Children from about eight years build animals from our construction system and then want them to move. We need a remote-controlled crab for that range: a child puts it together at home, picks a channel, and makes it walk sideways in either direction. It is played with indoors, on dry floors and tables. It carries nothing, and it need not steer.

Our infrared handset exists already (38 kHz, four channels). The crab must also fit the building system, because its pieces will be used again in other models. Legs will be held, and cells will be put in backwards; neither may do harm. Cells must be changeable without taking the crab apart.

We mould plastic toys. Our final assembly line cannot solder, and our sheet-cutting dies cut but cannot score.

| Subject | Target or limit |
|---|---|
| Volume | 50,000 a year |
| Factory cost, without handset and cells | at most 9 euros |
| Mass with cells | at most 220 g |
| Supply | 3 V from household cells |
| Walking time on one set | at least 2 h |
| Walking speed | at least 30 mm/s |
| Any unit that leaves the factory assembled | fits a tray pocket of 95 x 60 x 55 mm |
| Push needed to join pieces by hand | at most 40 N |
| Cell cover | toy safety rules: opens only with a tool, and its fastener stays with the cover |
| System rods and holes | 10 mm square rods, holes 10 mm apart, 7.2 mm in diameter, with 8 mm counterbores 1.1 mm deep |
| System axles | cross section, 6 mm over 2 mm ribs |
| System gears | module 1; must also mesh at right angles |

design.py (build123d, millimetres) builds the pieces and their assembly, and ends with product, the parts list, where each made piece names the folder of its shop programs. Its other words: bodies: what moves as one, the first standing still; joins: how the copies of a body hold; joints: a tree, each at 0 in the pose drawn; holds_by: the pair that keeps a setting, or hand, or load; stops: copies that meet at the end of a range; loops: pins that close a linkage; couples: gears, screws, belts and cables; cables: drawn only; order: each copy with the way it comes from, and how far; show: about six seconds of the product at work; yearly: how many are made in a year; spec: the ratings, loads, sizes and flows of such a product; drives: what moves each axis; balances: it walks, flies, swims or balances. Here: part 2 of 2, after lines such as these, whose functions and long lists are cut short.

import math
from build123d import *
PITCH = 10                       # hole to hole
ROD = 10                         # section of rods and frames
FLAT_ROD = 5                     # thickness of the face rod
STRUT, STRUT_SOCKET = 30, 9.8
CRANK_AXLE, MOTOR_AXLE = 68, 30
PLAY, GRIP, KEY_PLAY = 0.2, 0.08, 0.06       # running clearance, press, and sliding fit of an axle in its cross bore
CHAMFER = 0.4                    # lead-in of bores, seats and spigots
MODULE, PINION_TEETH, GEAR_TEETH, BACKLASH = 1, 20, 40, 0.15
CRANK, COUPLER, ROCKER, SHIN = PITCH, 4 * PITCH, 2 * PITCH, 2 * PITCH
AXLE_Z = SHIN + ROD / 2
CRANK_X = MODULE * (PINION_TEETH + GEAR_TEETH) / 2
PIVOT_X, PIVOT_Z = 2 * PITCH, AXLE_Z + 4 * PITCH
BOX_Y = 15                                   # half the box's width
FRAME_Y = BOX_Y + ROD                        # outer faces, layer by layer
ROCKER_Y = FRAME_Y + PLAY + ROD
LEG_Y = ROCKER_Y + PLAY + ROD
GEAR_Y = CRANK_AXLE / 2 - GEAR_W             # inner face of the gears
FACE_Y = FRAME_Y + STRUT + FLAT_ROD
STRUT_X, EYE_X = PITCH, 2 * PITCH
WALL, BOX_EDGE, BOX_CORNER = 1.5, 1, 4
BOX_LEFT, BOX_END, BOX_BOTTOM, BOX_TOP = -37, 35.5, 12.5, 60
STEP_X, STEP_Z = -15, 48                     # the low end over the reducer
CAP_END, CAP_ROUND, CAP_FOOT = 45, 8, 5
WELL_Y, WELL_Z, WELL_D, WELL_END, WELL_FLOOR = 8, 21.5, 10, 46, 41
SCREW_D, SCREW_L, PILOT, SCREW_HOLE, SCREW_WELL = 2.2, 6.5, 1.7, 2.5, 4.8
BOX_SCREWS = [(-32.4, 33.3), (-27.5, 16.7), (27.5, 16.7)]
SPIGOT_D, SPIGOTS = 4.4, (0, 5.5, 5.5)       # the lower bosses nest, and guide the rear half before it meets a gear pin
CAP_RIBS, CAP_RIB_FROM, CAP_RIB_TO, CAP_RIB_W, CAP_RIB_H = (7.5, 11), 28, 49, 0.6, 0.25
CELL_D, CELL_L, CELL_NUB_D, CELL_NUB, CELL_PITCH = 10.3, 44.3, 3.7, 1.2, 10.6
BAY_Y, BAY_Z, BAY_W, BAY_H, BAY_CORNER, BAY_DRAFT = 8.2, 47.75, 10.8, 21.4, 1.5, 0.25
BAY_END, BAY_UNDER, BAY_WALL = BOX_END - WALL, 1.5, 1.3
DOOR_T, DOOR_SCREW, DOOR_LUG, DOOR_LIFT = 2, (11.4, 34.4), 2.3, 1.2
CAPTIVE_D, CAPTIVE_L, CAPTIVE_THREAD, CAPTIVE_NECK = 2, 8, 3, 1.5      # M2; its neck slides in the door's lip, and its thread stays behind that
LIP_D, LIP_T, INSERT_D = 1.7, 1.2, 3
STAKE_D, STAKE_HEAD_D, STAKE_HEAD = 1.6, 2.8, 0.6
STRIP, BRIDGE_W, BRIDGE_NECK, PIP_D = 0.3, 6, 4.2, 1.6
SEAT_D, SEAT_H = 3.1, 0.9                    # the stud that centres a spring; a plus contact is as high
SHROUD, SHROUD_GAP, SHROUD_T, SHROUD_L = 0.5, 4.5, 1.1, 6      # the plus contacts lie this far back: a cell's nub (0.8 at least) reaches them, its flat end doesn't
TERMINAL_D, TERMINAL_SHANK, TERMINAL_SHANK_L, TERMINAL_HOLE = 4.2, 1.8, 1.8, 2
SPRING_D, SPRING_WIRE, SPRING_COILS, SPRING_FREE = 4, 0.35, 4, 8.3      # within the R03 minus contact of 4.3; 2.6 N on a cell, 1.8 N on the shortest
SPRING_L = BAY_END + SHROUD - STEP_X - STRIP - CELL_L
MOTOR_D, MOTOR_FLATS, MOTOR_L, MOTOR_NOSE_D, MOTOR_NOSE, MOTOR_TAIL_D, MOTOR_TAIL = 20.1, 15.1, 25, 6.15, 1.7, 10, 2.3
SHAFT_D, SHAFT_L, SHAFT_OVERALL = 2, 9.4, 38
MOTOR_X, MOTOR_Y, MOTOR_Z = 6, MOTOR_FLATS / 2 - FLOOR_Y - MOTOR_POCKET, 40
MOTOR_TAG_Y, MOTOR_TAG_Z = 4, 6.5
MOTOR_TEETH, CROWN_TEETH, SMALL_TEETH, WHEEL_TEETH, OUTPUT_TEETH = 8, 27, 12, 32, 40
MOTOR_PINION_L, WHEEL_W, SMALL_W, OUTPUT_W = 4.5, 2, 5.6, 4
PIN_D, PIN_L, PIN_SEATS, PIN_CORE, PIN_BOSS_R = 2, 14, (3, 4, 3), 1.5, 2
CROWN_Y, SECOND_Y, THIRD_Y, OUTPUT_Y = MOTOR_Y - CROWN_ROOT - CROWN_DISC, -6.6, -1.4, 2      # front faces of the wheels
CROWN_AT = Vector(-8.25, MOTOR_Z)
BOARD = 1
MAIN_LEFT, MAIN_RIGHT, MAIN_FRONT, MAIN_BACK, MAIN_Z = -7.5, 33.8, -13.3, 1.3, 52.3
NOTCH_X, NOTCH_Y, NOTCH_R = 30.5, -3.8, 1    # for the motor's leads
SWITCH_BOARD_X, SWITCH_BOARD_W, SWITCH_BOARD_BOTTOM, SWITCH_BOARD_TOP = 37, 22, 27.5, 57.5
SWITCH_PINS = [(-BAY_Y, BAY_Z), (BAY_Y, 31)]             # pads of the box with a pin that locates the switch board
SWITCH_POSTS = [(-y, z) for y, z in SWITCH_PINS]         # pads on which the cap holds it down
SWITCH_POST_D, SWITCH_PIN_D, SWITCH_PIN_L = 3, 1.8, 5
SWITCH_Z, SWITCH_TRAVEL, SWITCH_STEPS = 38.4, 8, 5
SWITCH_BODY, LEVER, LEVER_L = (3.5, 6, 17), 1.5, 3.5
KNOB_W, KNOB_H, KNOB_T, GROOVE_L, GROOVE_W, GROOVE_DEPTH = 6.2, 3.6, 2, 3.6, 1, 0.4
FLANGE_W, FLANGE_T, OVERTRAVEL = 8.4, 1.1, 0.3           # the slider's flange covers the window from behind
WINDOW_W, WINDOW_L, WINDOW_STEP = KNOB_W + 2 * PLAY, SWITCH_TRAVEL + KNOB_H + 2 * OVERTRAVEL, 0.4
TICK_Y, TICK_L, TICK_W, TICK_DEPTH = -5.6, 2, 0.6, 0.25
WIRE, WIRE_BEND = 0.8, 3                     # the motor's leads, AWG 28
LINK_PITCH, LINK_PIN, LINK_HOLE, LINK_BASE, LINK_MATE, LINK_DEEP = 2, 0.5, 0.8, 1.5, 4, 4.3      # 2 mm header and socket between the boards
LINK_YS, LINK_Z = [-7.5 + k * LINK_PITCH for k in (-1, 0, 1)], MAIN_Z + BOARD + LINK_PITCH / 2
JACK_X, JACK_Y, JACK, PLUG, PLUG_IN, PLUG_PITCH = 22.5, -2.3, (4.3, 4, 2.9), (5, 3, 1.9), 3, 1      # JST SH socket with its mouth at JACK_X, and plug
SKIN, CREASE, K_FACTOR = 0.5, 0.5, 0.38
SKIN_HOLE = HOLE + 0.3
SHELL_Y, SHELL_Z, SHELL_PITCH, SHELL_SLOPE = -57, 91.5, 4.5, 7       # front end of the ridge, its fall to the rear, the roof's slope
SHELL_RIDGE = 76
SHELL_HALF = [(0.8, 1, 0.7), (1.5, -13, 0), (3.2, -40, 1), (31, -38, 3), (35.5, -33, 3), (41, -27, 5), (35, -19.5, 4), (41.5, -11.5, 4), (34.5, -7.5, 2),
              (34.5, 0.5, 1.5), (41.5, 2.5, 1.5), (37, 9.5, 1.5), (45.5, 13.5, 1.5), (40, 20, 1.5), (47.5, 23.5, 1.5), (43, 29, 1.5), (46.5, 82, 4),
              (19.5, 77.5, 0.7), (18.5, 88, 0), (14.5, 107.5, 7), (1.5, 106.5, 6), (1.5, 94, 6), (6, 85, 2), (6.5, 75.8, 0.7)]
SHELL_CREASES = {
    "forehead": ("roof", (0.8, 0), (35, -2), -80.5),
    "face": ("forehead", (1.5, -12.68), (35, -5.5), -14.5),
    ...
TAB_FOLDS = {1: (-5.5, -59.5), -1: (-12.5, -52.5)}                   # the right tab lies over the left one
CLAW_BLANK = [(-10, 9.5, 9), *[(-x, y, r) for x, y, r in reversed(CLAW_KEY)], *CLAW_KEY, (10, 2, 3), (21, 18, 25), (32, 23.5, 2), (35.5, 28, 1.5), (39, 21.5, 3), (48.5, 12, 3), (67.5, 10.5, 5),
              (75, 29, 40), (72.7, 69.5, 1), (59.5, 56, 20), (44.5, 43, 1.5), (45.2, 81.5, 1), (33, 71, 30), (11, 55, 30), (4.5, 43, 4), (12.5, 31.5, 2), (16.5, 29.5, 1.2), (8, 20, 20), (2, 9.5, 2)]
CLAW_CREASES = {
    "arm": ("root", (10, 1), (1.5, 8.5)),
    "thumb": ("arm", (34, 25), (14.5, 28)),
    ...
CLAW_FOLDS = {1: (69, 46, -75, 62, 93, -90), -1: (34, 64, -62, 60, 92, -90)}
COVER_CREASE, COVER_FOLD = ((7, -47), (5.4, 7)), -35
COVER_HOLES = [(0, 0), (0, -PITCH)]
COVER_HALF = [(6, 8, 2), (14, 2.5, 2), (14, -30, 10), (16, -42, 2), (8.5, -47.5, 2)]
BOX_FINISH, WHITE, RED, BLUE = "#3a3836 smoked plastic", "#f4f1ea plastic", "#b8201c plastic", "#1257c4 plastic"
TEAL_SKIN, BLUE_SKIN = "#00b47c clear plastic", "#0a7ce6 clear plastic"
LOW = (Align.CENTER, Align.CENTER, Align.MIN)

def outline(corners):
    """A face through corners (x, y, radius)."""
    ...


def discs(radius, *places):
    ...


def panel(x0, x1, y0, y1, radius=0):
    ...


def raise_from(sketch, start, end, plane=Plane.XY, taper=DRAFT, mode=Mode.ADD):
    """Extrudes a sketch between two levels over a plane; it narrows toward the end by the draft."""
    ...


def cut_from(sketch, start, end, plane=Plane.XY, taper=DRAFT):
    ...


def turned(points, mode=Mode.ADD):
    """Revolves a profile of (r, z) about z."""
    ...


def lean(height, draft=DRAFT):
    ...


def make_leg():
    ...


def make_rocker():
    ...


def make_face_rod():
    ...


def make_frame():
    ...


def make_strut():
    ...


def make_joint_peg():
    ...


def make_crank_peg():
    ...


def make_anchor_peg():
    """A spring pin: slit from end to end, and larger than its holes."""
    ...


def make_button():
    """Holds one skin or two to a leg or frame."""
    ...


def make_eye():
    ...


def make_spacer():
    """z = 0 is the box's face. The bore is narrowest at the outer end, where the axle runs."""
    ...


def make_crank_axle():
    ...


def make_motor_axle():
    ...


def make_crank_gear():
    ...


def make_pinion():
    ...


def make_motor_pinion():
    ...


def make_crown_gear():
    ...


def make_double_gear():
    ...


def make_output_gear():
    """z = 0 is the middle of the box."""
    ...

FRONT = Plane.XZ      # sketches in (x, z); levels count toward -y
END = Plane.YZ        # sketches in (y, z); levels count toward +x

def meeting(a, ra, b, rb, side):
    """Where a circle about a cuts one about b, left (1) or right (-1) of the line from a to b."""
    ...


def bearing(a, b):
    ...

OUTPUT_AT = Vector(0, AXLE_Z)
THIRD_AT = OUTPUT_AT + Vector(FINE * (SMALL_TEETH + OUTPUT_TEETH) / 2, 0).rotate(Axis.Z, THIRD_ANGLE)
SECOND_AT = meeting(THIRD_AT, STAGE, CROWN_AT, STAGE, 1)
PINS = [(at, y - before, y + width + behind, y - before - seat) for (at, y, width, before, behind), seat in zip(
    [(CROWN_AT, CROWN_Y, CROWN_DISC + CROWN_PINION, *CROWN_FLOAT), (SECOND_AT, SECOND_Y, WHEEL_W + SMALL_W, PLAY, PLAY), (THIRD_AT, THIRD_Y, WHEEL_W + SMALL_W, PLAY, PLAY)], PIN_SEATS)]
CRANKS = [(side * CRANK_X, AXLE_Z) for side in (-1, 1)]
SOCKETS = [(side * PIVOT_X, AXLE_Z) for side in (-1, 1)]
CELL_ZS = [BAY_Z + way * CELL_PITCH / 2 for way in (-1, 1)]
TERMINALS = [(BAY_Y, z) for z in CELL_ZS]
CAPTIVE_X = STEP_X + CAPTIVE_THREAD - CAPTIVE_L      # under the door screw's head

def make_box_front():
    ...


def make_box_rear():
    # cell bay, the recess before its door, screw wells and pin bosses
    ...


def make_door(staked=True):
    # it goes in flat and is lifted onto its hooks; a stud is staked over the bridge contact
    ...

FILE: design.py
def cap_body(inset, start):
    """The cap's shape: its plan, cut by its side view."""
    end, wide, low, top, slope = CAP_END - inset, BOX_Y - inset, BOX_BOTTOM + inset, BOX_TOP - inset, lean(CAP_END - BOX_END)
    with BuildPart() as body:
        raise_from(outline([(start, -wide, 0), (end, slope - wide, CAP_ROUND - inset), (end, wide - slope, CAP_ROUND - inset), (start, wide, 0)]), 0, BOX_TOP + 1, taper=0)
        raise_from(outline([(start, low, 0), (end + 0.01, low + slope, CAP_FOOT - inset), (end + 0.01, top - slope, CAP_ROUND - inset), (start, top, 0)]), -BOX_Y - 1, BOX_Y + 1, FRONT, 0, Mode.INTERSECT)
    return body.part


def cap_window(more):
    return panel(-WINDOW_W / 2 - more, WINDOW_W / 2 + more, SWITCH_Z - WINDOW_L / 2 - more, SWITCH_Z + WINDOW_L / 2 + more, 1.2 + more)


def make_cap():
    wells = [(side * WELL_Y, WELL_Z) for side in (-1, 1)]
    with BuildPart() as cap:
        add(cap_body(0, BOX_END))
        for y in CAP_RIBS:
            crest = CAP_END - CAP_ROUND + math.sqrt(CAP_ROUND ** 2 - (y - BOX_Y + CAP_ROUND) ** 2) + CAP_RIB_H
            for side in (-1, 1):
                raise_from(panel(side * y - CAP_RIB_W / 2, side * y + CAP_RIB_W / 2, CAP_RIB_FROM, CAP_RIB_TO), crest - 1, crest, END)
        add(cap_body(WALL, BOX_END), mode=Mode.SUBTRACT)
        rim = WALL - CHAMFER
        cut_from(panel(rim - BOX_Y, BOX_Y - rim, BOX_BOTTOM + rim, BOX_TOP - rim), BOX_END, BOX_END + CHAMFER + 0.1, END, 45)
        raise_from(discs(WELL_D / 2, *wells), WELL_FLOOR - 1.3, WELL_END, END)
        cut_from(discs(WELL_D / 2 - 1, *wells), WELL_END, WELL_FLOOR, END)
        cut_from(discs(SCREW_HOLE / 2, *wells), WELL_FLOOR, BOX_END, END, 0)
        cut_from(cap_window(0), CAP_END, CAP_END - WALL, END, 0)
        cut_from(cap_window(WINDOW_STEP), CAP_END, CAP_END - WINDOW_STEP, END, 0)
        cut_from(cap_window(CHAMFER), CAP_END - WALL, CAP_END - WALL + CHAMFER + 0.1, END, 45)
        for k in range(SWITCH_STEPS):      # off and four channels
            z = SWITCH_Z + SWITCH_TRAVEL * (k / (SWITCH_STEPS - 1) - 0.5)
            cut_from(panel(TICK_Y - TICK_L / 2, TICK_Y + TICK_L / 2, z - TICK_W / 2, z + TICK_W / 2), CAP_END, CAP_END - TICK_DEPTH, END, 0)
        # posts that hold the switch board down, one of them between the terminals
        raise_from(discs(SWITCH_POST_D / 2, *SWITCH_POSTS), CAP_END - 1, SWITCH_BOARD_X + BOARD, END)
    return cap.part


def make_slider():
    """z = 0 is the cap's face, y the way it slides. It is set on the switch's lever, and the cap goes over its knob."""
    behind, socket = -WALL - PLAY, (LEVER + PLAY / 2) / 2
    back = behind - FLANGE_T
    with BuildPart() as slider:
        with BuildSketch(Plane.XY.offset(behind)):
            SlotOverall(KNOB_W, KNOB_H)
        extrude(amount=KNOB_T - behind, taper=1)
        fillet(slider.edges().group_by(Axis.Z)[-1], 0.6)
        with BuildSketch(Plane.XY.offset(KNOB_T)):
            SlotOverall(GROOVE_L, GROOVE_W)
        extrude(amount=-GROOVE_DEPTH, mode=Mode.SUBTRACT)
        with BuildSketch(Plane.XY.offset(back)):
            SlotOverall(WINDOW_L + SWITCH_TRAVEL, FLANGE_W, rotation=90)
        extrude(amount=FLANGE_T)
        cut_from(panel(-socket, socket, -socket, socket), back, PLAY, taper=0)
        cut_from(panel(-socket - CHAMFER, socket + CHAMFER, -socket - CHAMFER, socket + CHAMFER), back, back + CHAMFER + 0.1, taper=45)
    return slider.part


# ================================================================ folded sheet
def allowance(angle, thick, radius):
    return math.radians(abs(angle)) * (radius + K_FACTOR * thick)


def crease_axis(start, end, angle, thick, radius):
    """The axis that a flap turns about, and the way across the crease to the flap."""
    along = (Vector(end) - Vector(start)).normalized()
    across = along.rotate(Axis.Z, -90)
    centre = Vector(start) - across * allowance(angle, thick, radius) / 2 + Vector(0, 0, thick + radius if angle > 0 else -radius)
    return Axis(centre, along * -math.copysign(1, angle)), across


def panel_places(creases, thick=SKIN, radius=CREASE):
    """Where each panel of a blank comes to lie; the one that no crease moves stays flat."""
    places = {next(iter(creases.values()))[0]: Location()}
    for name, (parent, start, end, angle) in creases.items():
        axis, across = crease_axis(start, end, angle, thick, radius)
        turn = Location(axis.position) * Location((0, 0, 0), axis.direction, abs(angle)) * Location(-axis.position)
        places[name] = places[parent] * turn * Location(-across * allowance(angle, thick, radius))
    return places


def crease_band(blank, start, end, angle, thick=SKIN, radius=CREASE):
    """The strip of a blank that a crease bends, from edge to edge."""
    a, b = Vector(start), Vector(end)
    band = Pos((a + b) / 2) * Rot(0, 0, bearing(a, b)) * Face.make_rect((b - a).length + 2 * PITCH, allowance(angle, thick, radius))
    return (blank.face() & band).faces().sort_by_distance((a + b) / 2)[0]


def folded(blank, creases, thick=SKIN, radius=CREASE):
    """The flat blank, folded along its creases."""
    places = panel_places(creases, thick, radius)
    panels = blank.face().cut(*[crease_band(blank, *crease[1:], thick, radius) for crease in creases.values()]).faces()
    flats, bends = {}, []
    for name, (parent, start, end, angle) in creases.items():
        axis, across = crease_axis(start, end, angle, thick, radius)
        middle, half = (Vector(start) + Vector(end)) / 2, across * allowance(angle, thick, radius) / 2
        flats[parent], flats[name] = panels.sort_by_distance(middle - half)[0], panels.sort_by_distance(middle + half)[0]
        root = flats[parent].edges().sort_by_distance(middle - half)[0]
        bends.append(places[parent] * Solid.revolve(Face.extrude(root, (0, 0, thick)), abs(angle), axis))
    with BuildPart() as sheet:
        add([places[name] * Solid.extrude(flat, (0, 0, thick)) for name, flat in flats.items()] + bends)
    return sheet.part


def pierced(corners, holes):
    with BuildSketch() as blank:
        add(outline(corners))
        with Locations(*holes):
            Circle(SKIN_HOLE / 2, mode=Mode.SUBTRACT)
    return blank.sketch


def flipped(corners):
    return [(-x, *rest) for x, *rest in reversed(corners)]


def handed(start, end, side):
    """A crease of the right side as it lies on that side."""
    return (start, end) if side > 0 else flipped([start, end])


def shell_creases():
    creases = {"roof -1": ("roof 1", (0, SHELL_RIDGE), (0, 1), -2 * SHELL_SLOPE)}
    for side in (1, -1):
        own = dict(zip(("strap", "tab"), TAB_FOLDS[side]))
        for name, (parent, start, end, angle) in SHELL_CREASES.items():
            creases[f"{name} {side}"] = (f"{parent} {side}", *handed(start, end, side), own.get(name, angle))
    return creases


SHELL_PLACE = Pos(0, SHELL_Y, SHELL_Z) * Rot(-SHELL_PITCH, 0, 0) * Rot(0, SHELL_SLOPE, 0) * Pos(-allowance(2 * SHELL_SLOPE, SKIN, CREASE) / 2, 0, CREASE)
SHELL_BLANK = SHELL_HALF + flipped(SHELL_HALF)


def shell_holes():
    """The holes in the flat, under the eyes and the rear button."""
    places = panel_places(shell_creases())
    pegs = [(f"{name} {side}", at) for side in (1, -1) for name, at in (("face", (side * EYE_X, -FACE_Y, PIVOT_Z)), ("tab", (0, FRAME_Y, PIVOT_Z)))]
    return [tuple(((SHELL_PLACE * places[name]).inverse() * Pos(at)).position)[:2] for name, at in pegs]


def make_shell():
    return folded(pierced(SHELL_BLANK, shell_holes()), shell_creases())


def claw_blank(side):
    return CLAW_BLANK if side > 0 else flipped(CLAW_BLANK)


def claw_creases(side):
    return {name: (parent, *handed(start, end, side), angle) for (name, (parent, start, end)), angle in zip(CLAW_CREASES.items(), CLAW_FOLDS[side])}


def make_right_claw():
    return folded(pierced(claw_blank(1), [(0, 0)]), claw_creases(1))


def make_left_claw():
    return folded(pierced(claw_blank(-1), [(0, 0)]), claw_creases(-1))


COVER_BLANK = COVER_HALF + flipped(COVER_HALF)
COVER_CREASES = {f"wing {side}": ("back", *handed(*COVER_CREASE, side), COVER_FOLD) for side in (1, -1)}


def make_leg_cover():
    return folded(pierced(COVER_BLANK, COVER_HOLES), COVER_CREASES)


# ================================================================ cell contacts
BRIDGE_HALF = [(BRIDGE_NECK / 2, -(CELL_PITCH + BRIDGE_NECK) / 2, 1), (BRIDGE_NECK / 2, 0, 1), (BRIDGE_W / 2, 2, 1), (BRIDGE_W / 2, (CELL_PITCH + BRIDGE_W) / 2 - 0.3, 1)]
BRIDGE_BLANK = BRIDGE_HALF + flipped(BRIDGE_HALF)
BRIDGE_HOLES, BRIDGE_PIP = [((0, 0), STAKE_D + PLAY), ((0, CELL_PITCH / 2), SEAT_D + PLAY / 2)], (0, -CELL_PITCH / 2)
TERMINAL_L = SWITCH_BOARD_X - BAY_END - SHROUD
TERMINAL_PROFILE = [(0, -TERMINAL_SHANK_L), (TERMINAL_SHANK / 2 - 0.3, -TERMINAL_SHANK_L), (TERMINAL_SHANK / 2, 0.3 - TERMINAL_SHANK_L), (TERMINAL_SHANK / 2, 0), (TERMINAL_D / 2, 0),
                    (TERMINAL_D / 2, TERMINAL_L - SEAT_H), (SEAT_D / 2, TERMINAL_L - SEAT_H), (SEAT_D / 2, TERMINAL_L - 0.3), (SEAT_D / 2 - 0.3, TERMINAL_L), (0, TERMINAL_L)]


def make_terminal():
    """A stud in the switch board, which looks through the bay's end wall: bare it is the plus contact, with a spring round its tip the minus one."""
    with BuildPart() as terminal:
        turned(TERMINAL_PROFILE)
    return terminal.part


def make_bridge():
    with BuildPart() as bridge:
        extrude(outline(BRIDGE_BLANK), amount=STRIP)
        for at, diameter in BRIDGE_HOLES:
            cut_from(discs(diameter / 2, at), 0, STRIP, taper=0)
        raise_from(discs(PIP_D / 2 + SEAT_H, BRIDGE_PIP), STRIP, STRIP + SEAT_H, taper=45)
        cut_from(discs(PIP_D / 2 + SEAT_H, BRIDGE_PIP), 0, SEAT_H, taper=45)
    return bridge.part


def make_cell_spring():
    with BuildPart() as spring:
        Cylinder(SPRING_D / 2, SPRING_L, align=LOW)
        Cylinder(SPRING_D / 2 - SPRING_WIRE, SPRING_L, align=LOW, mode=Mode.SUBTRACT)
    return spring.part


# ================================================================ boards
LINK_MOUTH = SWITCH_BOARD_X - LINK_BASE - PLAY
LINK_X = LINK_MOUTH - LINK_DEEP - 1.3
MAIN_PADS, SWITCH_PADS = [(LINK_X, y) for y in LINK_YS], [(y, LINK_Z) for y in LINK_YS]
MAIN_OUTLINE = [(MAIN_LEFT, MAIN_FRONT, 0), (MAIN_RIGHT, MAIN_FRONT, 0), (MAIN_RIGHT, NOTCH_Y, 0), (NOTCH_X, NOTCH_Y, NOTCH_R), (NOTCH_X, MAIN_BACK, 0), (MAIN_LEFT, MAIN_BACK, 0)]
SWITCH_OUTLINE = [(side * SWITCH_BOARD_W / 2, z, 0) for side, z in ((-1, SWITCH_BOARD_BOTTOM), (1, SWITCH_BOARD_BOTTOM), (1, SWITCH_BOARD_TOP), (-1, SWITCH_BOARD_TOP))]


def make_main_board():
    with BuildPart() as board:
        extrude(outline(MAIN_OUTLINE), amount=BOARD)
        cut_from(discs(LINK_HOLE / 2, *MAIN_PADS), 0, BOARD, taper=0)
    return board.part


def make_switch_board():
    with BuildPart() as board:
        extrude(outline(SWITCH_OUTLINE), amount=BOARD)
        cut_from(discs((SWITCH_PIN_D + PLAY) / 2, *SWITCH_PINS), 0, BOARD, taper=0)
        cut_from(discs(LINK_HOLE / 2, *SWITCH_PADS), 0, BOARD, taper=0)
        cut_from(discs(TERMINAL_HOLE / 2, *TERMINALS), 0, BOARD, taper=0)
    return board.part


# ================================================================ bought parts
def motor_section(more=0.0):
    with BuildSketch() as section:
        Circle(MOTOR_D / 2 + more)
        Rectangle(MOTOR_FLATS, 2 * MOTOR_D, mode=Mode.INTERSECT)
    return section.sketch


def make_motor():
    with BuildPart() as motor:
        extrude(motor_section(), amount=-MOTOR_L)
        Cylinder(MOTOR_NOSE_D / 2, MOTOR_NOSE, align=LOW)
        raise_from(discs(MOTOR_TAIL_D / 2), -MOTOR_L, -MOTOR_L - MOTOR_TAIL, taper=0)
        with Locations(*[(side * MOTOR_TAG_Y, MOTOR_TAG_Z, -MOTOR_L - 0.8) for side in (-1, 1)]):
            Box(1.5, 0.3, 1.6)
        cut_from(discs(SHAFT_D / 2 + 0.02), MOTOR_NOSE, -MOTOR_L - MOTOR_TAIL, taper=0)
    return motor.part


def make_rotor():
    with BuildPart() as rotor:
        raise_from(discs(SHAFT_D / 2), SHAFT_L - SHAFT_OVERALL, SHAFT_L, taper=0)
    return rotor.part


def make_switch():
    high, wide, long = SWITCH_BODY
    with BuildPart() as body:
        Box(wide, long, high, align=LOW)
        with Locations((0, 0, 1)):
            Box(LEVER + 0.1, SWITCH_TRAVEL + LEVER, high, align=LOW, mode=Mode.SUBTRACT)
    return body.part


def make_switch_lever():
    with BuildPart() as lever:
        with Locations((0, 0, 1)):
            Box(LEVER, LEVER, SWITCH_BODY[0] - 1 + LEVER_L, align=LOW)
    return lever.part


def make_link_header():
    """It stands on z = 0, with its tails down through the board."""
    with BuildPart() as header:
        Box(len(LINK_YS) * LINK_PITCH, LINK_PITCH, LINK_BASE, align=LOW)
        with Locations((0, 0, -2 * BOARD)), GridLocations(LINK_PITCH, 0, len(LINK_YS), 1):
            Box(LINK_PIN, LINK_PIN, 2 * BOARD + LINK_BASE + LINK_MATE, align=LOW)
    return header.part


def make_link_socket():
    """It lies on z = 0, with its mouths at x = 0 and its tails bent down through the board."""
    half, tail = LINK_PIN / 2, LINK_X - LINK_MOUTH
    with BuildPart() as socket:
        Box(LINK_DEEP, len(LINK_YS) * LINK_PITCH, LINK_PITCH, align=(Align.MAX, Align.CENTER, Align.MIN))
        for y in (y - LINK_YS[1] for y in LINK_YS):
            cut_from(Pos(y, LINK_PITCH / 2) * panel(-half, half, -half, half), 0, -LINK_MATE, END, 0)
            cut_from(Pos(y, LINK_PITCH / 2) * panel(-half - CHAMFER, half + CHAMFER, -half - CHAMFER, half + CHAMFER), 0, -CHAMFER - 0.1, END, 45)
            leg = [(-LINK_DEEP, 1.15), (tail - 0.15, 1.15), (tail - 0.15, -2 * BOARD), (tail + 0.15, -2 * BOARD), (tail + 0.15, 0.85), (-LINK_DEEP, 0.85)]
            raise_from(outline([(x, z, 0) for x, z in leg]), half - y, -half - y, FRONT, 0)
    return socket.part


def make_motor_socket():
    """It lies on z = 0, with its mouth at x = 0."""
    with BuildPart() as socket:
        Box(*JACK, align=(Align.MAX, Align.CENTER, Align.MIN))
        with Locations((0, 0, JACK[2] / 2)):
            Box(2 * PLUG_IN, PLUG[1] - GRIP, PLUG[2], mode=Mode.SUBTRACT)
    return socket.part


def make_motor_plug():
    with BuildPart() as plug:
        with Locations((PLUG[0] / 2 - PLUG_IN, 0, JACK[2] / 2)):
            Box(*PLUG)
    return plug.part


def make_cell():
    can = CELL_L - CELL_NUB
    with BuildPart() as cell:
        turned([(0, 0), (CELL_D / 2 - 0.4, 0), (CELL_D / 2, 0.5), (CELL_D / 2, can - 0.5), (CELL_D / 2 - 0.4, can), (CELL_NUB_D / 2, can), (CELL_NUB_D / 2, CELL_L), (0, CELL_L)])
    return cell.part


def make_pin():
    with BuildPart() as pin:
        Cylinder(PIN_D / 2, PIN_L, align=LOW)
        chamfer(pin.edges().filter_by(GeomType.CIRCLE), 0.2)
    return pin.part


def screw_recess(floor):
    for turn in (0, 90):
        cut_from(Rot(0, 0, turn) * panel(-1.1, 1.1, -0.25, 0.25), floor, floor + 1.1, taper=0)


def make_screw():
    with BuildPart() as screw:
        turned([(0, -SCREW_L), (0.2, -SCREW_L), (SCREW_D / 2, 1.8 - SCREW_L), (SCREW_D / 2, 0), (2.1, 0), (2.1, 1.1), (1.4, 1.8), (0, 1.8)])
        screw_recess(0.9)
    return screw.part


def make_door_screw():
    # pan head to ISO 7045
    neck = CAPTIVE_THREAD - CAPTIVE_L
    with BuildPart() as screw:
        turned([(0, -CAPTIVE_L), (CAPTIVE_NECK / 2, -CAPTIVE_L), (CAPTIVE_D / 2, 0.25 - CAPTIVE_L), (CAPTIVE_D / 2, neck), (CAPTIVE_NECK / 2, neck), (CAPTIVE_NECK / 2, 0), (2, 0), (2, 0.7), (1.2, 1.6), (0, 1.6)])
        screw_recess(0.6)
    return screw.part


def make_insert():
    with BuildPart() as insert:
        raise_from(discs(INSERT_D / 2), 0, -CAPTIVE_THREAD, taper=0)
        cut_from(discs(CAPTIVE_D / 2), 0, -CAPTIVE_THREAD, taper=0)
    return insert.part


# ================================================================ places
def stand(at, y, end=1, angle=0.0):
    """On the axis through at = (x, z), with z along end * y and x at an angle from +x toward +z."""
    x, z = tuple(at)[:2]
    return Plane((x, y, z), x_dir=(math.cos(math.radians(angle)), 0, math.sin(math.radians(angle))), z_dir=(0, end, 0)).location


def world(at, y):
    return [tuple(at)[0], y, tuple(at)[1]]


def meshed(angle, at, teeth, other_at, other_teeth):
    """The angle at which the other gear's teeth fall into this one's gaps."""
    way = bearing(at, other_at)
    return way + 180 + 180 / other_teeth - (angle - way) * teeth / other_teeth


class Corner:
    """One four-bar leg. The front cranks point inward and the rear ones outward, so diagonal legs step together."""

    def __init__(self, side, end):
        self.side, self.end = side, end
        self.name = f"{'front' if end < 0 else 'rear'} {'left' if side < 0 else 'right'}"
        self.crank = f"{'left' if side < 0 else 'right'} crank"
        self.axle, self.pivot = Vector(side * CRANK_X, AXLE_Z), Vector(side * PIVOT_X, PIVOT_Z)
        self.pin = self.axle + Vector(side * end * CRANK, 0)
        self.top = meeting(self.pivot, ROCKER, self.pin, COUPLER, side)
        self.button = self.top + (self.pin - self.top).normalized() * PITCH
        self.upright = bearing(self.pin, self.top) + 90 * end

    def at(self, point, y, angle=0.0):
        return stand(point, self.end * y, self.end, angle)


CORNERS = [Corner(side, end) for end in (-1, 1) for side in (-1, 1)]
PINION_ANGLE = 180 / PINION_TEETH
THIRD_TURN = meshed(PINION_ANGLE, OUTPUT_AT, OUTPUT_TEETH, THIRD_AT, SMALL_TEETH)
SECOND_TURN = meshed(THIRD_TURN, THIRD_AT, WHEEL_TEETH, SECOND_AT, SMALL_TEETH)
CROWN_TURN = meshed(SECOND_TURN, SECOND_AT, WHEEL_TEETH, CROWN_AT, SMALL_TEETH)
MOTOR_PLACE = Plane((MOTOR_X, MOTOR_Y, MOTOR_Z), x_dir=(0, -1, 0), z_dir=(-1, 0, 0)).location
ROTOR_TURN = 180 / MOTOR_TEETH + CROWN_TURN * CROWN_TEETH / MOTOR_TEETH
SWITCH_PLACE = END.offset(SWITCH_BOARD_X + BOARD).location * Pos(0, SWITCH_Z)
SLID = Pos(0, 0, SWITCH_TRAVEL / 2)
CELL_PLACES = [Plane((x, BAY_Y, z), z_dir=(way, 0, 0)).location for x, way, z in zip((BAY_END + SHROUD + SEAT_H - SPRING_L, STEP_X + STRIP + SPRING_L), (-1, 1), CELL_ZS)]
BOARD_BACK = [Plane((SWITCH_BOARD_X, *at), x_dir=(0, -1, 0), z_dir=(-1, 0, 0)).location for at in (*TERMINALS, SWITCH_PADS[1])]
JACK_PLACE = Pos(JACK_X, JACK_Y, MAIN_Z + BOARD)
BRIDGE_PLACE = END.offset(STEP_X).location * Pos(BAY_Y, BAY_Z)
STRUT_AT = [(side * STRUT_X, PIVOT_Z) for side in (-1, 1)]

if __name__ == "__main__":
    leg, rocker, frame, strut, gear, spacer, crank_axle = make_leg(), make_rocker(), make_frame(), make_strut(), make_crank_gear(), make_spacer(), make_crank_axle()
    joint_peg, crank_peg, anchor_peg, button, cover = make_joint_peg(), make_crank_peg(), make_anchor_peg(), make_button(), make_leg_cover()
    double_gear, pin, screw, cell, terminal, spring, eye = make_double_gear(), make_pin(), make_screw(), make_cell(), make_terminal(), make_cell_spring(), make_eye()
    assembly = Compound(children=[
        Location() * make_box_front(),  # Box front-1
        Location() * make_box_rear(),  # Box rear-1
        Location() * make_cap(),  # End cap-1
        Location() * make_door(),  # Cell door-1
        *[stand(at, long + WALL) * screw for at, long in zip(BOX_SCREWS, SPIGOTS)],  # Screw
        *[END.offset(WELL_FLOOR).location * Pos(side * WELL_Y, WELL_Z) * screw for side in (-1, 1)],  # Screw
        Plane((CAPTIVE_X, *DOOR_SCREW), z_dir=(-1, 0, 0)).location * make_door_screw(),  # Door screw-1
        Plane((STEP_X, *DOOR_SCREW), z_dir=(-1, 0, 0)).location * make_insert(),  # Insert-1
        MOTOR_PLACE * make_motor(),  # Motor-1
        MOTOR_PLACE * make_rotor(),  # Rotor-1

        MOTOR_PLACE * Pos(0, 0, SHAFT_L - MOTOR_PINION_L) * Rot(0, 0, ROTOR_TURN) * make_motor_pinion(),  # Motor pinion-1
        *[stand(at, y) * pin for at, *_, y in PINS],  # Gear pin
        stand(CROWN_AT, CROWN_Y, 1, CROWN_TURN) * make_crown_gear(),  # Crown gear-1
        stand(SECOND_AT, SECOND_Y, 1, SECOND_TURN) * double_gear,  # Double gear-1
        stand(THIRD_AT, THIRD_Y, 1, THIRD_TURN) * double_gear,  # Double gear-2
        stand(OUTPUT_AT, 0, 1, PINION_ANGLE) * make_output_gear(),  # Output gear-1
        Pos(0, 0, MAIN_Z) * make_main_board(),  # Main board-1
        JACK_PLACE * make_motor_socket(),  # Motor socket-1
        JACK_PLACE * make_motor_plug(),  # Motor plug-1
        Pos(LINK_MOUTH, LINK_YS[1], MAIN_Z + BOARD) * make_link_socket(),  # Link socket-1
        BOARD_BACK[2] * make_link_header(),  # Link header-1
        END.offset(SWITCH_BOARD_X).location * make_switch_board(),  # Switch board-1
        SWITCH_PLACE * make_switch(),  # Switch-1
        SLID * SWITCH_PLACE * make_switch_lever(),  # Switch lever-1
        SLID * END.offset(CAP_END).location * Pos(0, SWITCH_Z) * make_slider(),  # Slider-1
        *[place * terminal for place in BOARD_BACK[:2]],  # Terminal
        BRIDGE_PLACE * make_bridge(),  # Bridge contact-1
        *[place * Pos(0, 0, -SPRING_L) * spring for place in CELL_PLACES],  # Cell spring
        *[place * cell for place in CELL_PLACES],  # Cell
        *[stand((0, AXLE_Z + 2 * PITCH), end * (BOX_Y + ROD / 2), end) * frame for end in (-1, 1)],  # Frame
        *[stand(at, end * BOX_Y, end) * anchor_peg for end in (-1, 1) for at in SOCKETS],  # Anchor peg
        *[stand(at, -FRAME_Y, -1) * anchor_peg for at in STRUT_AT],  # Anchor peg
        *[stand(at, -FRAME_Y - STRUT) * anchor_peg for at in STRUT_AT],  # Anchor peg
        *[Location(world(at, -FRAME_Y - STRUT / 2), (0, 0, 90)) * strut for at in STRUT_AT],  # Strut
        stand((-3 * PITCH, PIVOT_Z), FLAT_ROD / 2 - FACE_Y, -1) * make_face_rod(),  # Face rod-1
        stand(OUTPUT_AT, -CRANK_AXLE / 2, 1, PINION_ANGLE) * make_motor_axle(),  # Motor axle-1
        stand(OUTPUT_AT, -GEAR_Y, -1, PINION_ANGLE) * make_pinion(),  # Pinion-1
        *[stand(at, -CRANK_AXLE / 2) * crank_axle for at in CRANKS],  # Crank axle
        *[c.at(c.axle, BOX_Y) * spacer for c in CORNERS],  # Spacer
        *[c.at(c.axle, GEAR_Y) * gear for c in CORNERS],  # Crank gear
        *[c.at(c.pin, LEG_Y - ROD) * crank_peg for c in CORNERS],  # Crank peg
        *[c.at(c.pivot, FRAME_Y + PLAY / 2, 30) * joint_peg for c in CORNERS],  # Joint peg
        *[c.at(c.top, ROCKER_Y + PLAY / 2, 60) * joint_peg for c in CORNERS],  # Joint peg
        *[c.at(c.pivot, ROCKER_Y - ROD / 2, bearing(c.pivot, c.top)) * rocker for c in CORNERS],  # Rocker
        *[c.at(c.top, LEG_Y - ROD / 2, bearing(c.top, c.pin)) * leg for c in CORNERS],  # Leg
        *[c.at(c.button, LEG_Y, c.upright) * cover for c in CORNERS[:2]],  # Front leg cover
        *[c.at(c.button, LEG_Y, c.upright) * cover for c in CORNERS[2:]],  # Rear leg cover
        CORNERS[0].at(CORNERS[0].button, LEG_Y + SKIN, CORNERS[0].upright) * make_left_claw(),  # Left claw-1
        CORNERS[1].at(CORNERS[1].button, LEG_Y + SKIN, CORNERS[1].upright) * make_right_claw(),  # Right claw-1
        *[c.at(c.button, LEG_Y + SKIN * (2 if c.end < 0 else 1)) * button for c in CORNERS],  # Button
        stand((0, PIVOT_Z), FRAME_Y + 2 * SKIN + 0.1) * button,  # Button-5
        SHELL_PLACE * make_shell(),  # Shell-1
        *[stand((side * EYE_X, PIVOT_Z), -FACE_Y - SKIN - 0.07, -1) * eye for side in (-1, 1)],  # Eye
    ])


def made(folder, material, finish, **more):
    return {"folder": folder, "material": material, "finish": finish, **more}


def hinge(name, on, moves, at, y):
    return {"name": name, "type": "hinge", "on": on, "moves": moves, "at": world(at, y), "axis": [0, 1, 0]}


def copies(name, *numbers):
    return [f"{name}-{n}" for n in numbers]


def put(*names, way=None, travel=40):
    return {"put": list(names), **({"from": way, "travel": travel} if way else {})}


def motor_lead(colour, side):
    """From the plug along the main board, and down through its notch to a tag of the motor."""
    x, y, z, tag = MOTOR_X + MOTOR_L + 1.2, JACK_Y + side * PLUG_PITCH / 2, MAIN_Z + BOARD + JACK[2] / 2, MOTOR_Z + MOTOR_TAG_Z + WIRE / 2
    points = [([JACK_X + PLUG[0] - PLUG_IN, y, z], RIGHT), ([x - WIRE_BEND, y, z], RIGHT), ([x, y, z - WIRE_BEND], DOWN), ([x, MOTOR_Y + side * MOTOR_TAG_Y, tag], DOWN if side > 0 else FORE)]
    return {"d": WIRE, "finish": f"{colour} plastic", "through": [["body", at, way] for at, way in points]}


FORE, BACK, LEFT, RIGHT, UP, DOWN = [0, -1, 0], [0, 1, 0], [-1, 0, 0], [1, 0, 0], [0, 0, 1], [0, 0, -1]
NUMBERED = list(enumerate(CORNERS, 1))
SKINS = {1: ["Front leg cover-1", "Left claw-1"], 2: ["Front leg cover-2", "Right claw-1"], 3: ["Rear leg cover-1"], 4: ["Rear leg cover-2"]}
ANCHORS = {**{n: ("Box front-1", "Frame-1") for n in (1, 2)}, **{n: ("Box rear-1", "Frame-2") for n in (3, 4)},
           **{n + 4: ("Frame-1", f"Strut-{n}") for n in (1, 2)}, **{n + 6: (f"Strut-{n}", "Face rod-1") for n in (1, 2)}}
MOTOR = "DC motor FA-130, 3 V 1.5 W, with knurled shaft and suppression capacitor"
SWITCH = "slide switch 2P5T, 6 V 1.5 A, with detents"
product = {
    "name": "Remote-control crab of a construction kit",
    "yearly": 50000,
    "pieces": {
        # the box is of the clear grade of ABS, smoked, which lets infrared through to the receiver
        "Box front": made("box_front", "ABS", BOX_FINISH),
        "Box rear": made("box_rear", "ABS", BOX_FINISH),
        "End cap": made("cap", "ABS", BOX_FINISH),
        "Cell door": made("door", "ABS", BOX_FINISH, set=True),
        "Slider": made("slider", "ABS", "dark grey plastic"),
        "Motor pinion": made("motor_pinion", "acetal (POM)", "white plastic"),
        "Crown gear": made("crown_gear", "PA6", "white plastic"),
        "Double gear": made("double_gear", "acetal (POM)", "white plastic"),
        "Output gear": made("output_gear", "PA6", "white plastic"),
        "Main board": made("main_board", "FR4", "green"),
        "Switch board": made("switch_board", "FR4", "green"),
        "Terminal": made("terminal", "brass C260", "nickel"),
        "Bridge contact": made("bridge", "steel DC01", "nickel"),
        "Cell spring": made("cell_spring", "spring steel", "nickel"),
        "Frame": made("frame", "ABS", WHITE),
        "Strut": made("strut", "ABS", WHITE),
        "Face rod": made("face_rod", "ABS", WHITE),
        "Rocker": made("rocker", "ABS", WHITE),
        "Leg": made("leg", "ABS", WHITE),
        "Anchor peg": made("anchor_peg", "acetal (POM)", RED, flexible=True),    # a spring pin with a wall of 1.3 mm
        "Joint peg": made("joint_peg", "acetal (POM)", RED, flexible=True),      # only its split legs of 1.1 mm spring
        "Crank peg": made("crank_peg", "acetal (POM)", RED),                     # its split legs spring like a joint peg's
        "Spacer": made("spacer", "PA6", RED),
        "Motor axle": made("motor_axle", "acetal (POM)", "light grey plastic"),
        "Crank axle": made("crank_axle", "acetal (POM)", "black plastic"),
        "Pinion": made("pinion", "ABS", RED),
        "Crank gear": made("crank_gear", "ABS", BLUE),
        "Button": made("button", "acetal (POM)", WHITE, flexible=True),            # only its two legs spring
        "Eye": made("eye", "acetal (POM)", WHITE, flexible=True),                  # only its two legs spring
        "Shell": made("shell", "PP", TEAL_SKIN, flexible=True),
        "Left claw": made("left_claw", "PP", BLUE_SKIN, flexible=True),
        "Right claw": made("right_claw", "PP", BLUE_SKIN, flexible=True),
        "Front leg cover": made("leg_cover", "PP", TEAL_SKIN, flexible=True),
        "Rear leg cover": made("leg_cover", "PP", BLUE_SKIN, flexible=True),
        "Motor": {"bought": MOTOR, "finish": "zinc steel", "material": "steel", "grams": 16},
        "Rotor": {"bought": MOTOR, "finish": "steel", "material": "steel", "grams": 0.8},
        "Switch": {"bought": SWITCH, "finish": "zinc steel", "grams": 0.8},
        "Switch lever": {"bought": SWITCH, "finish": "black plastic", "grams": 0.1},
        "Link header": {"bought": "pin header 1 x 3, 2 mm pitch, 2 A", "finish": "black plastic", "grams": 0.1},
        "Link socket": {"bought": "right-angle pin socket 1 x 3, 2 mm pitch, 2 A", "finish": "black plastic", "grams": 0.1},
        "Motor socket": {"bought": "JST SH socket SM02B-SRSS-TB, 2 pins, 1 A", "finish": "white plastic", "grams": 0.1},
        "Motor plug": {"bought": "JST SH keyed plug SHR-02V-S, 2 pins, 1 A", "finish": "white plastic", "grams": 0.1},
        "Door screw": {"bought": f"captive pan head screw M{CAPTIVE_D} x {CAPTIVE_L}, cross recess, reduced shank", "finish": "zinc steel", "material": "steel", "grams": 0.2,
                       "threads": [{"male": True, "d": CAPTIVE_D, "pitch": 0.4, "from": [0, 0, CAPTIVE_THREAD - CAPTIVE_L], "to": [0, 0, -CAPTIVE_L]}]},
        "Insert": {"bought": f"INSERT M{CAPTIVE_D}x{CAPTIVE_THREAD}"},
        "Cell": {"bought": "CELL AAA", "grams": 11.5},
        "Gear pin": {"bought": f"ISO2338 {PIN_D}x{PIN_L}"},
        "Screw": {"bought": f"TAPPING {SCREW_D}x{SCREW_L}"},
    },
    "bodies": {
        "body": ["Box front-1"],
        "slider": ["Slider-1", "Switch lever-1"],
        "rotor": ["Rotor-1", "Motor pinion-1"],
        "crown gear": ["Crown gear-1"],
        "second gear": ["Double gear-1"],
        "third gear": ["Double gear-2"],
        "output": ["Output gear-1", "Motor axle-1", "Pinion-1"],
        # a joint peg may turn in either of its rods
        **{CORNERS[k].crank: [f"Crank axle-{k + 1}", *(f"{name}-{n}" for n in (k + 1, k + 3) for name in ("Crank gear", "Crank peg"))] for k in (0, 1)},
        **{f"{c.name} rocker": [f"Rocker-{n}"] for n, c in NUMBERED},
        **{f"{c.name} leg": [f"Leg-{n}", f"Joint peg-{n + 4}", f"Button-{n}", *SKINS[n]] for n, c in NUMBERED},
    },
    "joins": [
        ["Motor pinion-1", "Rotor-1", "press"],
        ["Insert-1", "Box rear-1", "press"], *[[f"Spacer-{n}", "Box front-1" if c.end < 0 else "Box rear-1", "press"] for n, c in NUMBERED],
        # the axles slide in their cross bores: the ribs carry the torque, and the barbs keep the gears on
        ["Pinion-1", "Motor axle-1", "snap"], *[[f"Crank gear-{n}", f"Crank axle-{2 - n % 2}", "snap"] for n, _ in NUMBERED],
        # on its crush ribs; a peg whose ribs have worn is still kept in by its leg
        *[[f"Crank peg-{n}", f"Crank gear-{n}", "press"] for n, _ in NUMBERED],
        *[[part, "Switch board-1", "solder"] for part in ("Switch-1", "Link header-1", "Terminal-1", "Terminal-2")],
        *[[part, "Main board-1", "solder"] for part in ("Link socket-1", "Motor socket-1")], ["Motor plug-1", "Motor socket-1", "press"],
        ["Cell spring-1", "Terminal-1", "solder"], ["Cell spring-2", "Bridge contact-1", "solder"], ["Cell door-1", "Bridge contact-1", "stake"],
        # the upper pegs of the legs snap into their rockers in the same way, where the loops close
        *[[f"Joint peg-{n}", f"Frame-{(n + 1) // 2}", "snap"] for n, _ in NUMBERED],
        *[[f"Joint peg-{n + 4}", f"Leg-{n}", "snap"] for n, _ in NUMBERED],
        *[[f"{peg}-{n}", f"{rod}-{n}", "snap"] for n, _ in NUMBERED for peg, rod in (("Joint peg", "Rocker"), ("Crank peg", "Leg"))],
        *[[f"Button-{n}", f"Leg-{n}", "snap"] for n, _ in NUMBERED],
        ["Button-5", "Frame-2", "snap"], ["Eye-1", "Face rod-1", "snap"], ["Eye-2", "Face rod-1", "snap"],
        # these don't close on anything: the slit pegs spring outward in their holes
        *[[f"Anchor peg-{n}", other, "clamp"] for n, pair in ANCHORS.items() for other in pair],
    ],
    "joints": [
        hinge("output", "body", "output", OUTPUT_AT, -GEAR_Y),
        hinge("third gear", "body", "third gear", THIRD_AT, THIRD_Y),
        hinge("second gear", "body", "second gear", SECOND_AT, SECOND_Y),
        hinge("crown gear", "body", "crown gear", CROWN_AT, CROWN_Y),
        {"name": "rotor", "type": "hinge", "on": "body", "moves": "rotor", "at": [MOTOR_X, MOTOR_Y, MOTOR_Z], "axis": [1, 0, 0]},
        *[hinge(c.crank, "body", c.crank, c.axle, 0) for c in CORNERS[:2]],
        *[hinge(f"{c.name} crank pin", c.crank, f"{c.name} leg", c.pin, c.end * (LEG_Y - ROD / 2)) for c in CORNERS],
        # a rocker has no stop and no full turn: it swings as far as its crank takes it
        *[hinge(f"{c.name} rocker", "body", f"{c.name} rocker", c.pivot, c.end * (ROCKER_Y - ROD / 2)) for c in CORNERS],
        {"name": "channel", "type": "slide", "on": "body", "moves": "slider", "at": [CAP_END, 0, SWITCH_Z + SWITCH_TRAVEL / 2], "axis": [0, 0, 1],
         "range": [-SWITCH_TRAVEL, 0], "holds_by": ["Switch-1", "Switch lever-1"]},
    ],
    "stops": [{"joint": "channel", "at": at, "between": ["Switch lever-1", "Switch-1"]} for at in (-SWITCH_TRAVEL, 0)],
    "loops": [{"between": [f"{c.name} leg", f"{c.name} rocker"], "at": world(c.top, c.end * ROCKER_Y), "axis": [0, 1, 0]} for c in CORNERS],
    "couples": [
        *[{"follows": CORNERS[k].crank, "drive": "output", "ratio": -PINION_TEETH / GEAR_TEETH, "between": [f"Crank gear-{k + 1}", "Pinion-1"]} for k in (0, 1)],
        {"follows": "third gear", "drive": "output", "ratio": -OUTPUT_TEETH / SMALL_TEETH, "between": ["Double gear-2", "Output gear-1"]},
        {"follows": "second gear", "drive": "third gear", "ratio": -WHEEL_TEETH / SMALL_TEETH, "between": ["Double gear-1", "Double gear-2"]},
        {"follows": "crown gear", "drive": "second gear", "ratio": -WHEEL_TEETH / SMALL_TEETH, "between": ["Crown gear-1", "Double gear-1"]},
        {"follows": "rotor", "drive": "crown gear", "ratio": CROWN_TEETH / MOTOR_TEETH, "between": ["Motor pinion-1", "Crown gear-1"]},
    ],
    # the motor gives 1 mN m at 0.5 A; stalled in its loop of 3.6 ohm it draws 0.83 A and gives 1.75 mN m; through 80:1 at 65 % efficiency
    "drives": [{"joint": "output", "by": ["Motor-1", "Rotor-1"], "rated": 0.05, "peak": 0.09, "speed": 500}],
    "balances": True,
    # Motor rail: two AAA cells in series, 3 V, 0.25 A walking and 0.83 A stalled. Terminals -> switch board: resettable fuse against shorts (holds 0.5 A,
    # trips at 1 A) and slide switch, the only hard stop -> link header (plus, channel, ground) -> main board: H-bridge of 4 A MOSFETs -> plug -> motor leads.
    # Logic rail: 3.3 V, 3 mA, for receiver, decoder and comparator, from a boost converter that works down to 0.9 V; a start on spent cells leaves it 1.2 V.
    # Stall: the decoder reads a shunt under the bridge, and after 0.5 s over 0.55 A keeps the motor off for 3 s. If it fails to, a comparator on the
    # same shunt latches the bridge off after 1 s, until the crab is switched off. There is no brake or encoder.
    "cables": [motor_lead("red", -1), motor_lead("blue", 1)],
    "order": [
        put("Box front-1"),
        put(*copies("Gear pin", 1, 2, 3), way=BACK),
        *[put(name, way=BACK) for name in ("Crown gear-1", "Double gear-1", "Double gear-2")],
        {"group": "motor", "steps": [put("Motor-1", "Rotor-1"), put("Motor pinion-1", way=LEFT)]},
        put("@motor", way=BACK),
        {"group": "receiver", "steps": [put("Main board-1"), put("Link socket-1", "Motor socket-1", way=UP)]},
        put("@receiver", way=BACK),
        {"put": ["Motor plug-1"], "path": [[PLUG_IN + 0.5, 0, 0], [0, 0, 1], [0, 20, 0]]},
        put("Output gear-1", way=BACK),
        {"group": "rear half", "steps": [put("Box rear-1"), put("Insert-1", way=LEFT)]},
        put("@rear half", way=BACK),
        put(*copies("Screw", 1, 2, 3), way=BACK),
        put(*copies("Spacer", 1, 2), way=FORE), put(*copies("Spacer", 3, 4), way=BACK),
        {"group": "switch", "steps": [put("Switch board-1"), put("Switch-1", "Switch lever-1", way=RIGHT), put("Terminal-1", "Terminal-2", "Link header-1", way=LEFT), put("Cell spring-1", way=LEFT)]},
        put("@switch", way=RIGHT),      # its two pins guide it before the header meets the socket; nothing is soldered in the box
        put("Slider-1", way=RIGHT),
        put("End cap-1", way=RIGHT),
        put(*copies("Screw", 4, 5), way=RIGHT),
        put("Motor axle-1", way=FORE),
        put(*copies("Anchor peg", 1, 2), way=FORE), put("Frame-1", way=FORE),
        put(*copies("Anchor peg", 3, 4), way=BACK), put("Frame-2", way=BACK),
        put("Pinion-1", way=FORE),
        put(*copies("Crank axle", 1, 2), way=FORE, travel=2 * CRANK_AXLE),
        *[put(*copies(name, *pair), way=way) for pair, way in (((1, 2), FORE), ((3, 4), BACK)) for name in ("Crank gear", "Crank peg", "Joint peg", "Rocker")],
        *[step for pair, way in (((1, 2), FORE), ((3, 4), BACK)) for step in (put(*copies("Joint peg", *(n + 4 for n in pair)), way=way), put(*copies("Leg", *pair), way=way))],
        put(*copies("Rear leg cover", 1, 2), way=BACK), put(*copies("Button", 3, 4), way=BACK),
        put(*copies("Front leg cover", 1, 2), way=FORE), put("Left claw-1", "Right claw-1", way=FORE), put(*copies("Button", 1, 2), way=FORE),
        *[put(*names, way=FORE) for names in (copies("Anchor peg", 5, 6), copies("Strut", 1, 2), copies("Anchor peg", 7, 8), ["Face rod-1"])],
        put("Shell-1", way=UP, travel=60),      # its face and rear tabs are held open by hand
        put("Button-5", way=BACK), put(*copies("Eye", 1, 2), way=FORE),
        put("Cell-1", way=LEFT, travel=2 * CELL_L), put("Cell-2", way=LEFT, travel=2 * CELL_L),
        {"group": "bridge", "steps": [put("Bridge contact-1"), put("Cell spring-2", way=RIGHT)]},
        {"group": "door", "steps": [put("@bridge"), put("Cell door-1", way=LEFT)]},      # staked at the factory, long before the cells go in
        {"put": ["@door"], "path": [[0, 0, -DOOR_LIFT], [-60, 0, 0]]},
        put("Door screw-1", way=LEFT),      # run through the door's lip at the factory, it goes in and out with the door
    ],
    "show": [{"move": {"output": 1440}, "seconds": 3, "steady": True}, {"move": {"output": 0}, "seconds": 3, "steady": True}],
    "spec": {"grams": 180, "volts": 3},
}
